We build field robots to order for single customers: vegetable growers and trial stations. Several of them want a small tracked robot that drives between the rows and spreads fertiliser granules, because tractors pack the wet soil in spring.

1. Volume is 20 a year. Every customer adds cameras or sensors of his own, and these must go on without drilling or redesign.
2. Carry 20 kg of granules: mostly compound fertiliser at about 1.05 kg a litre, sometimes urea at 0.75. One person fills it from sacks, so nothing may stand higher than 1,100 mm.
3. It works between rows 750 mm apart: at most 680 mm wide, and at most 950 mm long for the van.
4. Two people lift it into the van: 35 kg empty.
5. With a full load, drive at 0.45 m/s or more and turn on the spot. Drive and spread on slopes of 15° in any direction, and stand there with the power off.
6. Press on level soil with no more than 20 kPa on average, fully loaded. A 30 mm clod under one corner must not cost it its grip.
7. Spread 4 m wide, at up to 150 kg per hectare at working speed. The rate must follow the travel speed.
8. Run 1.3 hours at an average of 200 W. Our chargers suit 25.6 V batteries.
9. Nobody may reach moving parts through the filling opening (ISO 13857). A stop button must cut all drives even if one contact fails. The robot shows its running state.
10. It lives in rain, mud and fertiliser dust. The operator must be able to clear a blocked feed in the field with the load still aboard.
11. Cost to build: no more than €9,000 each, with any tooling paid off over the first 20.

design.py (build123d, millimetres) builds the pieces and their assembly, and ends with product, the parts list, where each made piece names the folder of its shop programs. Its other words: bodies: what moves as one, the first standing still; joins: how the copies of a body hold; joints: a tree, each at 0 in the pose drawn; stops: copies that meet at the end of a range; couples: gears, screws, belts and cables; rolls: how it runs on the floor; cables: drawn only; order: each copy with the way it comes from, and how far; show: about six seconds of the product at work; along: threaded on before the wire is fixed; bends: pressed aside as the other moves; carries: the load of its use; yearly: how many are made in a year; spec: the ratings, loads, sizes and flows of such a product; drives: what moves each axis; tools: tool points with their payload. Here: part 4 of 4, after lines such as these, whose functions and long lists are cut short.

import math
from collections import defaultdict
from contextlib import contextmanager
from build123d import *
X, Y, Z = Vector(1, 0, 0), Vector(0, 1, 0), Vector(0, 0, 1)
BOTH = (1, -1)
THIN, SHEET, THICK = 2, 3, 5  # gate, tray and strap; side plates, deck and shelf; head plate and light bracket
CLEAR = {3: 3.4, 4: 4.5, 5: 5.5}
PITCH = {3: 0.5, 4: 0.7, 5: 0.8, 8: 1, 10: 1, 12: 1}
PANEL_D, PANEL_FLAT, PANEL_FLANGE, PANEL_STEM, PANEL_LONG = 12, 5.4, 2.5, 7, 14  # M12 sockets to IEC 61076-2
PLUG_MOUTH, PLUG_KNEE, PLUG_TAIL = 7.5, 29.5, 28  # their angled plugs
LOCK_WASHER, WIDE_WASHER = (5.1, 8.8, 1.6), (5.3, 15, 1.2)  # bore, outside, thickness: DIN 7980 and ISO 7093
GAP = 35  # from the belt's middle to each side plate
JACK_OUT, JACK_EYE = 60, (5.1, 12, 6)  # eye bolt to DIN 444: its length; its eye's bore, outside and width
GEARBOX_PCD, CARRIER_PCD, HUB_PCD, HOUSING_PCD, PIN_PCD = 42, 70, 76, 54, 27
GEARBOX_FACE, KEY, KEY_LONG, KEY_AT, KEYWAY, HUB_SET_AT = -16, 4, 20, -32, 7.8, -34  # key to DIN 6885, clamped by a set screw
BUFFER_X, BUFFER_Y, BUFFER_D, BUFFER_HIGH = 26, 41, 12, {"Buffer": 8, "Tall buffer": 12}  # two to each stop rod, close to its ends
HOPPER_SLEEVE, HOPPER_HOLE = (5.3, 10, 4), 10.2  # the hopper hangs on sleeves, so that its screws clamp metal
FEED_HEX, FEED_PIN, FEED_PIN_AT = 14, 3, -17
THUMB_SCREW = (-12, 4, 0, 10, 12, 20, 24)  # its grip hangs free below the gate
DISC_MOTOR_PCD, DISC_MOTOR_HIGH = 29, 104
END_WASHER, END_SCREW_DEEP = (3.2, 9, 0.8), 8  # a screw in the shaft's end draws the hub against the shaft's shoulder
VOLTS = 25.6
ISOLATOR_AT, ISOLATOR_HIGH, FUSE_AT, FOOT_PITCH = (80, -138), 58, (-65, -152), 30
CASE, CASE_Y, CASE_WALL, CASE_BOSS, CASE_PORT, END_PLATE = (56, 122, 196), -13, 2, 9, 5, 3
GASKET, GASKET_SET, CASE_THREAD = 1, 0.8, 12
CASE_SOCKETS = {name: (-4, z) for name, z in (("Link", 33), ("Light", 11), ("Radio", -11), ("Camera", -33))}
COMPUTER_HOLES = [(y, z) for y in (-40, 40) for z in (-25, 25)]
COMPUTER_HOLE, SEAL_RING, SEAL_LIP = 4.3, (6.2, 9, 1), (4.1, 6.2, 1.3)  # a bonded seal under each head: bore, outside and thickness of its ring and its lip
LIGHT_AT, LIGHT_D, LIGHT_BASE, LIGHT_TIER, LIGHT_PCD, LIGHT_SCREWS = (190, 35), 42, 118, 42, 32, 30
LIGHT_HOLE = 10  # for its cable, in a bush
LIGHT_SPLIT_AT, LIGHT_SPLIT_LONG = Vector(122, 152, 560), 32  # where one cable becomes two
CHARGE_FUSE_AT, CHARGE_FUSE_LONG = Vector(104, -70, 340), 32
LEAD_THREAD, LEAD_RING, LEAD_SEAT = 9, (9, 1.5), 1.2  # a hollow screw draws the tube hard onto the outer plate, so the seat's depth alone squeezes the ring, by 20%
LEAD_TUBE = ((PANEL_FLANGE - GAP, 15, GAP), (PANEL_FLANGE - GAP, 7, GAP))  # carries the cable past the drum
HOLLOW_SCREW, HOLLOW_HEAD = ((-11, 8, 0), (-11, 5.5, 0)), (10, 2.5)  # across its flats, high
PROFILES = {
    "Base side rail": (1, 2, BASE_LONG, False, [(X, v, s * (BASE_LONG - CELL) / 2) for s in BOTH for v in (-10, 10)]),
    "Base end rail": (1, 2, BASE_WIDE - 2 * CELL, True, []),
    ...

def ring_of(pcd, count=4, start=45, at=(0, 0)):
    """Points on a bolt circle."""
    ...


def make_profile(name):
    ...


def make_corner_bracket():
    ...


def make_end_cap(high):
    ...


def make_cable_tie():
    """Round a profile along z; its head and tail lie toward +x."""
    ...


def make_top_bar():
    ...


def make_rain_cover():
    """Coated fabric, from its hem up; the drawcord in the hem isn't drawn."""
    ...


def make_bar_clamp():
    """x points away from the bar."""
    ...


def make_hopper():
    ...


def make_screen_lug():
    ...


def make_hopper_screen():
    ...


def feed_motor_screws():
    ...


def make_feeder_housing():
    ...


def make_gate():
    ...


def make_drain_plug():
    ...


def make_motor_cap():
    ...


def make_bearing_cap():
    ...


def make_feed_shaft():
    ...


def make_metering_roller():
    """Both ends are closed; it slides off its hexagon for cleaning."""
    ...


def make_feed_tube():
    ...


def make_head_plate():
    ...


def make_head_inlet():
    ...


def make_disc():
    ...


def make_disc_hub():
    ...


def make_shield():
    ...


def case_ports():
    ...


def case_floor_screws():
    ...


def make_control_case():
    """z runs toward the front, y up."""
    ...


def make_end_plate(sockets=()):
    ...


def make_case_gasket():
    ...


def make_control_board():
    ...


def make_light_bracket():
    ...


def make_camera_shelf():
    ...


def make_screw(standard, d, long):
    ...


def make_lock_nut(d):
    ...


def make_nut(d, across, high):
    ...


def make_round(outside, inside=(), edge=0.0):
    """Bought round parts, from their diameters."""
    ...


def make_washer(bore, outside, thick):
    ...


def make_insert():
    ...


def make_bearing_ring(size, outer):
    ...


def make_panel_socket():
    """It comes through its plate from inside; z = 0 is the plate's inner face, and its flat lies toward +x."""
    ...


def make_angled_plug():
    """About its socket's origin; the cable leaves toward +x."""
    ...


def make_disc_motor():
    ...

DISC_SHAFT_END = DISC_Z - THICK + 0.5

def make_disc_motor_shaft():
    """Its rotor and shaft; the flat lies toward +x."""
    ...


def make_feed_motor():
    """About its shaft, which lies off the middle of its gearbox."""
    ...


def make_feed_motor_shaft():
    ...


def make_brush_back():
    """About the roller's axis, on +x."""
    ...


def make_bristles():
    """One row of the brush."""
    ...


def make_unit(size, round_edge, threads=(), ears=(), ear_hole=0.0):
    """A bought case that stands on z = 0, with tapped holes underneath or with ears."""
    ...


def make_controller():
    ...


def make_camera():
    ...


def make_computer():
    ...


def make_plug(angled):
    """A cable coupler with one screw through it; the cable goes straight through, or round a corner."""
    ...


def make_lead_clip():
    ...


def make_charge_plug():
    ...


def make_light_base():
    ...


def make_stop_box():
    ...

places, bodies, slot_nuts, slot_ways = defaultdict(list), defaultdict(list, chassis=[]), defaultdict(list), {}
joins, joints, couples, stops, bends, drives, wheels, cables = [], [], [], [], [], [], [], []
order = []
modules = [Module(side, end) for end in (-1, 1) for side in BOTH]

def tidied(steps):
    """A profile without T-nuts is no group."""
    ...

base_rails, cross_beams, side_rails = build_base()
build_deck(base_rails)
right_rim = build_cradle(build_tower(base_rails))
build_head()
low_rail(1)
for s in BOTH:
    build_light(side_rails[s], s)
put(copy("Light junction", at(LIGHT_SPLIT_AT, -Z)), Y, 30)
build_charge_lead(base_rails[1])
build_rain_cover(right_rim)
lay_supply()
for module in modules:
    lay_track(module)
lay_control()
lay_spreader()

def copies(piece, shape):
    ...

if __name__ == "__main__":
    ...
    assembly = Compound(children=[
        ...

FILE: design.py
        *copies("Control case", make_control_case()),  # Control case
        *copies("Vision computer", make_computer()),  # Vision computer
        *copies("Sealing washer", make_washer(*SEAL_RING)),  # Sealing washer
        *copies("Sealing lip", make_washer(*SEAL_LIP)),  # Sealing lip
        *copies("Control board", make_control_board()),  # Control board
        *copies("Case gasket", make_case_gasket()),  # Case gasket
        *copies("Case front plate", make_end_plate()),  # Case front plate
        *copies("Case rear plate", make_end_plate(CASE_SOCKETS.values())),  # Case rear plate
        *copies("Link socket", make_panel_socket()),  # Link socket
        *copies("Link plug", make_angled_plug()),  # Link plug
        *copies("Light socket", make_panel_socket()),  # Light socket
        *copies("Light plug", make_angled_plug()),  # Light plug
        *copies("Radio socket", make_panel_socket()),  # Radio socket
        *copies("Radio plug", make_angled_plug()),  # Radio plug
        *copies("Camera socket", make_panel_socket()),  # Camera socket
        *copies("Camera plug", make_angled_plug()),  # Camera plug
        *copies("Tower post", make_profile("Tower post")),  # Tower post
        *copies("Mirrored tower post", make_profile("Mirrored tower post")),  # Mirrored tower post
        *copies("Corner bracket", make_corner_bracket()),  # Corner bracket
        *copies("Camera shelf", make_camera_shelf()),  # Camera shelf
        *copies("Camera", make_camera()),  # Camera
        *copies("Radio receiver", make_unit((34, 40, 104), 4, ears=ring_of(52, 2, 90), ear_hole=CLEAR[3])),  # Radio receiver
        *copies("Tower cross rail", make_profile("Tower cross rail")),  # Tower cross rail
        *copies("Head rail", make_profile("Head rail")),  # Head rail
        *copies("White tie", make_cable_tie()),  # White tie
        *copies("Black tie", make_cable_tie()),  # Black tie
        *copies("Stub rail", make_profile("Stub rail")),  # Stub rail
        *copies("Disc coupler", make_plug(False)),  # Disc coupler
        *copies("Spreader controller", make_controller()),  # Spreader controller
        *copies("Stop box", make_stop_box()),  # Stop box
        *copies("Stop button", make_round((30, 21.9, 52, 40, 64), edge=3)),  # Stop button
        *copies("Cradle rail", make_profile("Cradle rail")),  # Cradle rail
        *copies("Feeder rail", make_profile("Feeder rail")),  # Feeder rail
        *copies("Feeder housing", make_feeder_housing()),  # Feeder housing
        *copies("Insert", make_insert()),  # Insert
        *copies("Gate", make_gate()),  # Gate
        *copies("Thumb screw", make_round(THUMB_SCREW, edge=0.4)),  # Thumb screw
        *copies("Drain plug", make_drain_plug()),  # Drain plug
        *copies("Brush back", make_brush_back()),  # Brush back
        *copies("Bristles", make_bristles()),  # Bristles
        *copies("Wide washer", make_washer(*WIDE_WASHER)),  # Wide washer
        *copies("Motor cap", make_motor_cap()),  # Motor cap
        *copies("Shaft seal", make_round((0, 16.15, 7), (0, 9, 4.5, 7.8, 5.5, 12, 7), 0.3)),  # Shaft seal
        *copies("Feed motor", make_feed_motor()),  # Feed motor
        *copies("Feed motor shaft", make_feed_motor_shaft()),  # Feed motor shaft
        *copies("Feed shaft", make_feed_shaft()),  # Feed shaft
        *copies("Cross pin", make_round((0, FEED_PIN, FEED_HEX), edge=0.3)),  # Cross pin
        *copies("Metering roller", make_metering_roller()),  # Metering roller
        *copies("Bearing 6800 inner ring", make_bearing_ring("6800", False)),  # Bearing 6800 inner ring
        *copies("Bearing 6800 outer ring", make_bearing_ring("6800", True)),  # Bearing 6800 outer ring
        *copies("Bearing cap", make_bearing_cap()),  # Bearing cap
        *copies("Hopper post", make_profile("Hopper post")),  # Hopper post
        *copies("Rim end rail", make_profile("Rim end rail")),  # Rim end rail
        *copies("Rim side rail", make_profile("Rim side rail")),  # Rim side rail
        *copies("End cap 20x20", make_end_cap(1)),  # End cap 20x20
        *copies("Hopper", make_hopper()),  # Hopper
        *copies("Hopper sleeve", make_washer(*HOPPER_SLEEVE)),  # Hopper sleeve
        *copies("Screen lug", make_screen_lug()),  # Screen lug
        *copies("Screen insert", make_insert()),  # Screen insert
        *copies("Hopper screen", make_hopper_screen()),  # Hopper screen
        *copies("Top bar", make_top_bar()),  # Top bar
        *copies("Bar clamp", make_bar_clamp()),  # Bar clamp
        *copies("Head plate", make_head_plate()),  # Head plate
        *copies("Head inlet", make_head_inlet()),  # Head inlet
        *copies("Disc motor", make_disc_motor()),  # Disc motor
        *copies("Disc motor shaft", make_disc_motor_shaft()),  # Disc motor shaft
        *copies("Disc hub", make_disc_hub()),  # Disc hub
        *copies("End washer", make_washer(*END_WASHER)),  # End washer
        *copies("Shield", make_shield()),  # Shield
        *copies("Disc", make_disc()),  # Disc
        *copies("Feed tube", make_feed_tube()),  # Feed tube
        *copies("Light bracket", make_light_bracket()),  # Light bracket
        *copies("Cable bush", make_round((-1.5, 14, 0, LIGHT_HOLE + 0.6, THICK), (-1.5, 5, THICK), 0.3)),  # Cable bush
        *copies("Light clear", make_round((0, LIGHT_D, LIGHT_TIER), edge=0.6)),  # Light clear
        *copies("Light blue", make_round((0, LIGHT_D, LIGHT_TIER), edge=0.6)),  # Light blue
        *copies("Light green", make_round((0, LIGHT_D, LIGHT_TIER), edge=0.6)),  # Light green
        *copies("Light red", make_round((0, LIGHT_D, LIGHT_TIER), edge=0.6)),  # Light red
        *copies("Light cap", make_round((0, LIGHT_D, 13), edge=2)),  # Light cap
        *copies("Light base", make_light_base()),  # Light base
        *copies("Charge fuse", make_round((0, 12, CHARGE_FUSE_LONG), edge=2)),  # Charge fuse
        *copies("Charge plug", make_charge_plug()),  # Charge plug
        *copies("Lead clip", make_lead_clip()),  # Lead clip
        *copies("Light junction", make_round((0, 16, LIGHT_SPLIT_LONG), edge=1)),  # Light junction
        *copies("Rain cover", make_rain_cover()),  # Rain cover
        *copies("Button screw M3x6", make_screw("ISO7380", 3, 6)),  # Button screw M3x6
        *copies("Button screw M3x20", make_screw("ISO7380", 3, 20)),  # Button screw M3x20
        *copies("Button screw M3x25", make_screw("ISO7380", 3, 25)),  # Button screw M3x25
        *copies("Button screw M4x8", make_screw("ISO7380", 4, 8)),  # Button screw M4x8

        *copies("Button screw M4x10", make_screw("ISO7380", 4, 10)),  # Button screw M4x10
        *copies("Button screw M4x12", make_screw("ISO7380", 4, 12)),  # Button screw M4x12
        *copies("Button screw M4x25", make_screw("ISO7380", 4, 25)),  # Button screw M4x25
        *copies("Button screw M5x6", make_screw("ISO7380", 5, 6)),  # Button screw M5x6
        *copies("Button screw M5x8", make_screw("ISO7380", 5, 8)),  # Button screw M5x8
        *copies("Button screw M5x10", make_screw("ISO7380", 5, 10)),  # Button screw M5x10
        *copies("Button screw M5x16", make_screw("ISO7380", 5, 16)),  # Button screw M5x16
        *copies("Button screw M5x20", make_screw("ISO7380", 5, 20)),  # Button screw M5x20
        *copies("Cap screw M4x50", make_screw("ISO4762", 4, 50)),  # Cap screw M4x50
        *copies("Cap screw M5x20", make_screw("ISO4762", 5, 20)),  # Cap screw M5x20
        *copies("Cap screw M5x25", make_screw("ISO4762", 5, 25)),  # Cap screw M5x25
        *copies("Cap screw M5x30", make_screw("ISO4762", 5, 30)),  # Cap screw M5x30
        *copies("Countersunk screw M4x20", make_screw("ISO10642", 4, 20)),  # Countersunk screw M4x20
        *copies("Lock nut M4", make_lock_nut(4)),  # Lock nut M4
        *copies("Lock nut M5", make_lock_nut(5)),  # Lock nut M5
        *copies("Nut M5", make_nut(5, 8, 4.7)),  # Nut M5
        *copies("Set screw M4x6", make_screw("ISO4026", 4, 6)),  # Set screw M4x6
    ])


def made(name, material, finish):
    return {name: {"folder": name.lower().replace(" ", "_"), "material": material, "finish": finish}}


def bought(name, sold_as, material, finish, grams, *threads):
    return {name: {"bought": sold_as, "material": material, "finish": finish, "grams": grams, **({"threads": list(threads)} if threads else {})}}


def thread(d, point, start, end, male=False):
    return {"male": male, "d": d, "pitch": PITCH[d], "from": [*point, start], "to": [*point, end]}


ALUMINIUM, PLATE, STAINLESS, ACETAL, NYLON = "aluminium 6061-T6", "aluminium 5052-H32", "stainless steel 303", "acetal (POM)", "PA12"
STANDARDS = {"Button screw": "ISO7380", "Cap screw": "ISO4762", "Countersunk screw": "ISO10642", "Set screw": "ISO4026", "Lock nut": "ISO10511", "Nut": "ISO4032"}
GEARMOTOR = "flat BLDC motor 24 V 100 W 4200 rpm with planetary gearbox 49:1, spring-applied brake and encoder"
FEED_MOTOR = "sealed DC gear motor 24 V 30 W, 30:1, 100 rpm, with Hall encoder and cross-drilled stainless shaft"
DISC_MOTOR = "sealed DC motor 24 V 40 W 1900 rpm with Hall sensor, its stepped shaft tapped M3"
BRUSH = "block brush 50 wide, three rows of resin-set nylon bristles 12 long"
ENCLOSURE = "stock extruded enclosure 56 x 122 x 196, IP65"
BONDED_SEAL = "bonded seal for M4, a stainless ring with an NBR lip"
POLES = {"Track": "5 poles 12 A", "Link": "12 poles 1.5 A", "Light": "5 poles 4 A", "Radio": "3 poles 4 A", "Camera": "4 poles for USB"}
STACK_LIGHT, ISOLATOR, STOP = "LED stack light 24 V 4 W, four tiers, on a pole", "battery isolator switch 48 V 100 A with key", "emergency stop switch 24 V 3 A, latching, two normally closed contacts that open positively, in its box"

pieces = {}
for entry in [
    *[made(name, "aluminium 6063-T6", "anodised aluminium") for name in PROFILES],
    *[made(name, PLATE, "#6b6862 anodised aluminium") for name in ("Outer plate", "Inner plate")],
    *[made(name, PLATE, "anodised aluminium") for name in ("Head plate", "Hopper screen")],
    made("Disc hub", ALUMINIUM, "anodised aluminium"),
    *[made(name, PLATE, "aluminium") for name in ("Battery tray", "Battery strap", "Light bracket")],
    *[made(name, PLATE, "#33363a anodised aluminium") for name in ("Deck", "Camera shelf", "Case rear plate", "Gate")],
    *[made(name, ALUMINIUM, "aluminium") for name in ("Top bar", "Mount block", "Jack block", "Motor carrier", "Drive hub", "Bearing housing", "Lead tube", "Idler sleeve", "Roller sleeve")],
    *[made(name, ALUMINIUM, "#1c1d1f anodised aluminium") for name in ("Motor cap", "Bearing cap", "Drive drum")],
    *[made(name, STAINLESS, "stainless steel") for name in ("Idler axle", "Roller axle", "Spacer rod", "Pivot pin", "Feed shaft")],
    *[made(name, ACETAL, "black plastic") for name in ("Idler", "Road roller")],
    *[made(name, NYLON, "black plastic") for name in ("Bar clamp", "Feeder housing", "Metering roller", "Drain plug", "Head inlet")],
    *[made(name, NYLON, "#3a3d42 plastic") for name in ("Drive cover", "Power cover")],
    *[made(name, NYLON, "#77787a plastic") for name in ("Disc", "Shield")],
    *[made(name, "foam", "black rubber") for name in ("Cover gasket", "Power gasket")],  # closed-cell EPDM
    made("Battery pad", "rubber EPDM", "black rubber"),
    *[made(name, "FR4", "green plastic") for name in ("Power board", "Control board")],
    *[made(name, "HDPE", "#d3122e plastic") for name in ("Hopper", "Screen lug")],
    made("Feed tube", "PVC", "#e6dfdc plastic"),
    *[{name: {"bought": f"{STANDARDS[kind]} {size}", "material": "stainless steel 304", "finish": "stainless steel"}} for name in list(places) for kind, _, size in [name.rpartition(" ")] if kind in STANDARDS],
    *[{f"Bearing {size} {ring} ring": {"bought": f"BEARING {size}"}} for size in ("608", "6001", "6800", "6805") for ring in ("inner", "outer")],  # all with two lip seals, 2RS
    *[bought(f"Bearing 6812 {ring} ring", "sealed ball bearing 6812-2RS C3 60 x 78 x 10", "bearing steel 100Cr6", "steel", grams) for ring, grams in (("inner", 40), ("outer", 64))],
    {"E-clip": {"bought": "DIN6799 12"}, "Standoff": {"bought": "STANDOFF M3x10"}, "Insert": {"bought": "INSERT M4x8"}},
    {"Clinch nut": {"bought": "CLINCH M4"}, "Dowel": {"bought": "ISO2338 4x12", "material": "stainless steel 304"}, "Screen insert": {"bought": "INSERT M4x8", "material": STAINLESS, "finish": "stainless steel"}},
    {"Cross pin": {"bought": "ISO2338 3x14", "material": "stainless steel 304"}, "Lead ring": {"bought": "ORING 9x1.5", "material": "rubber NBR"}},
    bought("End washer", "large washer ISO 7093 for M3", "stainless steel 304", "stainless steel", 0.4),
    bought("Lock washer", "spring lock washer DIN 7980 for M5", "stainless steel 304", "stainless steel", 0.5),
    bought("Hopper sleeve", "spacer sleeve 10 x 4 for M5", ALUMINIUM, "aluminium", 0.6),
    bought("Wide washer", "large washer ISO 7093 for M5", "stainless steel 304", "stainless steel", 1.4),
    bought("Axle washer", "thick washer 15 x 3 for M5", "stainless steel 304", "stainless steel", 3.7),
    bought("Jack bolt", "eye bolt DIN 444 LB M5 x 60", "stainless steel 304", "stainless steel", 13, {"male": True, "d": 5, "pitch": PITCH[5], "from": [JACK_EYE[1], 0, 0], "to": [JACK_OUT, 0, 0]}),
    bought("Hollow screw", "hollow hexagon screw M8 x 1, bore 5.5, for leading cables through", STAINLESS, "stainless steel", 3.5, thread(8, (0, 0), 0, HOLLOW_SCREW[0][0], True)),
    bought("Sealing washer", BONDED_SEAL, "stainless steel 316", "stainless steel", 0.3),
    bought("Sealing lip", BONDED_SEAL, "rubber NBR", "black rubber", 0.03),
    bought("T-nut", "T-slot nut M5 with spring ball, slot 6", "stainless steel 304", "stainless steel", 2, thread(5, (0, 0), -0.6, -5.1)),
    bought("Corner bracket", "die-cast corner bracket 20 x 28", "aluminium A380", "aluminium", 15),
    bought("End cap 20x20", "profile end cap 20 x 20", "PA6", "black plastic", 1.5),
    bought("End cap 20x40", "profile end cap 20 x 40", "PA6", "#3a3d42 plastic", 3),
    bought("Track belt", "endless rubber track 64 wide, 26 pitches of 31.4, two rows of drive lugs", "rubber NR", "#2b2b2c rubber", 980),
    bought("Track gearbox", GEARMOTOR, "steel C45", "steel", 380, *[thread(4, p, GEARBOX_FACE, GEARBOX_FACE + 9) for p in ring_of(GEARBOX_PCD)]),
    bought("Track output", GEARMOTOR, "steel C45", "steel", 110),
    bought("Track stator", GEARMOTOR, "electrical steel M270-35A", "black paint", 160),
    bought("Track rotor", GEARMOTOR, "steel C45", "steel", 90),
    bought("Track brake", GEARMOTOR, "mild steel S235", "zinc steel", 70),
    bought("Track encoder", GEARMOTOR, "PA6", "black plastic", 8),
    bought("Track driver", "potted BLDC driver 24 V 8 A, 48 V at most, with CAN bus, encoder input, a brake output fed from a pin of its own, and two keyed sockets", "PA6", "black plastic", 35),
    bought("Supply plug", "keyed latching crimp plug, 6 poles 8.5 A, pitch 3", "PA6", "black plastic", 1.5),
    bought("Motor plug", "keyed latching crimp plug, 10 poles 8.5 A, pitch 3", "PA6", "black plastic", 2.5),
    bought("Key", "parallel key DIN 6885 B 4 x 4 x 20", "steel C45", "steel", 2.5),
    bought("Pivot bush", "flanged polymer plain bearing 16 x 18 x 12", "acetal (POM)", "#4a4a4a plastic", 1.3),
    *[bought(name, f"polyurethane buffer {BUFFER_D} x {high}, 90 Shore A, with M4 stud", "TPU", "black rubber", 1 + high / 8, thread(4, (0, 0), 0, -7, True)) for name, high in BUFFER_HIGH.items()],
    bought("Centring spring", "cellular polyurethane spring 20 x 20, 24 N/mm, 14 of stroke, with one steel base plate and M4 stud", "TPU", "black rubber", 7, thread(4, (0, 0), 0, -7, True)),
    bought("Vent patch", "self-adhesive membrane vent 10 on a polyester backing, IP67", "PET", "white plastic", 0.1),
    bought("Entry seal", "slit cable grommet for a 6 to 6.5 mm cable, for a notch in a 2.5 wall", "rubber EPDM", "black rubber", 2),
    bought("Cable bush", "push-in bush for a 5 mm cable, for a 10 hole", "rubber EPDM", "black rubber", 0.6),
    bought("Twin entry seal", "slit cable grommet for two 4.5 mm cables, for a notch in a 2.5 wall", "rubber EPDM", "black rubber", 2.5),
    *[bought(name + " socket", f"keyed M12 panel socket IP67, {poles}, with its seal and a short lead", "brass C360", "nickel", 12, thread(12, (0, 0), 0, PANEL_LONG, True),
             *[thread(10, (0, 0), -PANEL_FLANGE, -PANEL_FLANGE - PANEL_STEM, True)] * (name == "Track")) for name, poles in POLES.items()],
    *[bought(name + " plug", f"keyed M12 angled plug IP67, {poles}", "PA6", "black plastic", 18, thread(12, (0, 0), PLUG_MOUTH, PANEL_LONG)) for name, poles in POLES.items()],
    bought("Socket nut", "panel nut M12 x 1", "brass C360", "nickel", 2, thread(12, (0, 0), 0, 3)),
    *[bought(name, "keyed cable coupler IP67, 5 poles 10 A, for one M5 screw", "PA6", "#2e3134 plastic", 24) for name in ("Track coupler", "Disc coupler")],
    *[bought(f"{colour} tie", "cable tie 3.6 x 140", "PA6", colour.lower() + " plastic", 0.6) for colour in ("White", "Black")],
    bought("Control case", ENCLOSURE + ", with card slots, drilled by its maker", "aluminium 6063-T6", "anodised aluminium", 490,
           *[thread(4, p, s * CASE[2] / 2, s * (CASE[2] / 2 - CASE_THREAD)) for s in BOTH for p in case_ports()],
           *[{"male": False, "d": 5, "pitch": PITCH[5], "from": [*p], "to": [*(p + Y * CASE_BOSS)]} for p in case_floor_screws()]),
    bought("Case front plate", "blank lid for the " + ENCLOSURE, PLATE, "#33363a anodised aluminium", 55),
    bought("Case gasket", "lid seal for the " + ENCLOSURE, "rubber EPDM", "black rubber", 2),
    bought("Shaft seal", "rotary shaft seal DIN 3760 8 x 16 x 7 with stainless spring", "rubber NBR", "black rubber", 2),
    bought("Brush back", BRUSH, "PA6", "black plastic", 9),
    bought("Bristles", BRUSH, "PA6", "black plastic", 1),
    bought("Thumb screw", "knurled knob screw M4 x 12, grip 20 x 12 on a tall collar, with a stainless stud", "PA6", "black plastic", 9, thread(4, (0, 0), 0, THUMB_SCREW[0], True)),
    bought("Battery", "LiFePO4 battery pack 25.6 V 15 Ah with 45 A protection board, thermistor and covered terminals", "ABS", "#2c333d plastic", 3400),
    bought("Isolator", ISOLATOR, "PA6", "white plastic", 110, *[thread(4, p, 0, 9) for p in ring_of(FOOT_PITCH, 2, 0)]),
    bought("Isolator key", ISOLATOR, "PA6", "red plastic", 8),
    bought("Main fuse", "covered fuse holder with 40 A 32 V fuse", "PA6", "white plastic", 40, *[thread(4, p, 0, 9) for p in ring_of(FOOT_PITCH, 2, 0)]),
    bought("Cable clamp", "screw-on cable clamp for 6 mm cable", "PA6", "black plastic", 2, thread(4, (0, 0), 0, 9)),
    bought("Charge plug", "XT60 socket 60 A with shrouded contacts", "PA6", "#f0a820 plastic", 7),
    bought("Charge fuse", "sealed in-line fuse holder with 7.5 A 32 V fuse", "PA6", "black plastic", 8),
    bought("Light junction", "sealed in-line junction, 5 poles, from one 5 mm cable to two", "PA6", "black plastic", 10),
    bought("Rain cover", "cover of PVC-coated fabric, sewn to size, with a drawcord in its hem, and three holes and two notches along one edge", "PVC", "#3a3d42 plastic", 190),
    bought("Lead clip", "P-clip for 4 mm cable, for one M5 screw", "PA6", "black plastic", 1),
    bought("Vision computer", "fanless vision computer module 5 V 10 W with attitude sensor", ALUMINIUM, "black paint", 180, *[thread(4, p, 0, 9) for p in COMPUTER_HOLES]),
    bought("Camera", "USB camera 5 V 2 W in a weatherproof housing, with an M12 lead", ALUMINIUM, "#8497b4 paint", 190, *[thread(4, p, 0, 9) for p in ring_of(FOOT_PITCH, 2, 90)]),
    bought("Radio receiver", "radio control receiver 5 V 0.5 W in a weatherproof case", "ABS", "black plastic", 90),
    bought("Spreader controller", "two-channel DC motor controller 24 V 2 x 10 A, 48 V at most, with CAN bus, in its case", "ABS", "#15161a plastic", 260),
    bought("Stop box", STOP, "ABS", "#3a3d42 plastic", 110),
    bought("Stop button", STOP, "ABS", "red plastic", 20),
    bought("Feed motor", FEED_MOTOR, "mild steel S235", "#76849e paint", 430, *[thread(4, p, 0, 9) for p in feed_motor_screws()]),
    bought("Feed motor shaft", FEED_MOTOR, STAINLESS, "stainless steel", 60),
    bought("Disc motor", DISC_MOTOR, "mild steel S235", "#141815 paint", 380, *[thread(4, p, 0, 9) for p in ring_of(DISC_MOTOR_PCD, 2, 0)]),
    bought("Disc motor shaft", DISC_MOTOR, "steel C45", "steel", 170, thread(3, (0, 0), DISC_SHAFT_END, DISC_SHAFT_END + END_SCREW_DEEP)),
    bought("Light base", STACK_LIGHT, "ABS", "#9a9c96 plastic", 130, *[thread(4, p, 0, 9) for p in ring_of(LIGHT_PCD, 3, 0)]),
    *[bought(f"Light {name}", STACK_LIGHT, "PC", colour + " plastic", 30) for name, colour in (("clear", "#b9cbd6"), ("blue", "#141c4a"), ("green", "#0c4030"), ("red", "#7a1426"), ("cap", "#77757a"))],
]:
    pieces.update(entry)
pieces["Lead tube"]["threads"] = [thread(10, (0, 0), LEAD_TUBE[0][0], LEAD_TUBE[0][0] + LEAD_THREAD), thread(8, (0, 0), GAP - LEAD_SEAT, GAP - LEAD_SEAT - LEAD_THREAD)]
pieces["Bristles"]["flexible"] = True

product = {
    "name": "Four-track granule spreader",
    "yearly": 20,
    "pieces": pieces,
    "bodies": dict(bodies),
    "joins": joins,
    "joints": sorted(joints, key=lambda joint: joint["on"] != "chassis"),
    "stops": stops,
    "bends": bends,
    "couples": couples,
    "rolls": {"along": -Y, "wheels": wheels},
    "drives": drives,
    "tools": [{"on": "Hopper-1", "at": [0, 0, 880], "payload_kg": 20}],
    "carries": [{"on": ["Hopper-1"], "newtons": 200}],
    # Supply rails
    #   battery 25.6 V, 15 Ah, 45 A: through the 40 A fuse and the isolator to the power board, 26 A rated and 40 A for seconds; a two-core lead with a 7.5 A fuse and a socket charges it at 5 A
    #   drive rail 25.6 V, 24 A rated, 38 A for seconds, behind two 60 A relays in series, and clamped at 33 V: four track drivers and the spreader controller, a 10 A fuse each
    #   logic rail 25.6 V, 1 A, 3 A fuse: by the link cable to the control board, whose converter gives 5 V, 3 A to vision computer, camera and radio
    #   stop loop 25.6 V, 1 A, 2 A fuse, in two channels, each through a contact of its own in both stop buttons, in series: A feeds the first relay's coil; B feeds those of the second,
    #     of the charging relay and of the brake relay, and by that the brake line, which no motor can feed; the link cable sees A and B only through 100 kilohms
    # Loads
    #   each track motor (5 A rated, 7 A peak), its brake (0.2 A) and its encoder: the driver under the same cover; 24 V, brake line and CAN by the module's five-core cable, coupler and plug
    #   disc motor (2.2 A rated, 6.6 A peak) with its Hall sensor, by the disc coupler, and feed motor (1.7 A, 3.4 A) with its encoder: spreader controller, on the same CAN bus
    #   two stack lights (8 x 40 mA), in parallel: four transistors of the control board; radio receiver: control board; camera: vision computer
    #   either stop button: drops all four relays, so that two open contacts lie in every way from the battery to the drives, the brakes close and the roller stands
    #   relays: at each start the control board tries the first relay alone and the charging relay alone; a rail that rises then shows a welded contact, and it doesn't start.
    #     It closes both, gives the rail 0.3 s to rise through 10 ohms, closes the second and the brakes', and opens the charging relay; A and B that differ stop it too
    "cables": cables,
    "order": tidied(order),
    "show": [{"move": {"disc": 720}, "seconds": 1, "steady": True},
             {"move": {"roll": 900, "disc": 4320, "feed": 720}, "seconds": 3, "steady": True},
             {"move": {"roll": 0, "disc": 6480, "feed": 1200}, "seconds": 2, "steady": True}],
    "spec": {"grams": 35000, "volts": VOLTS, "watts": 200, "run_hours": 1.3},
}
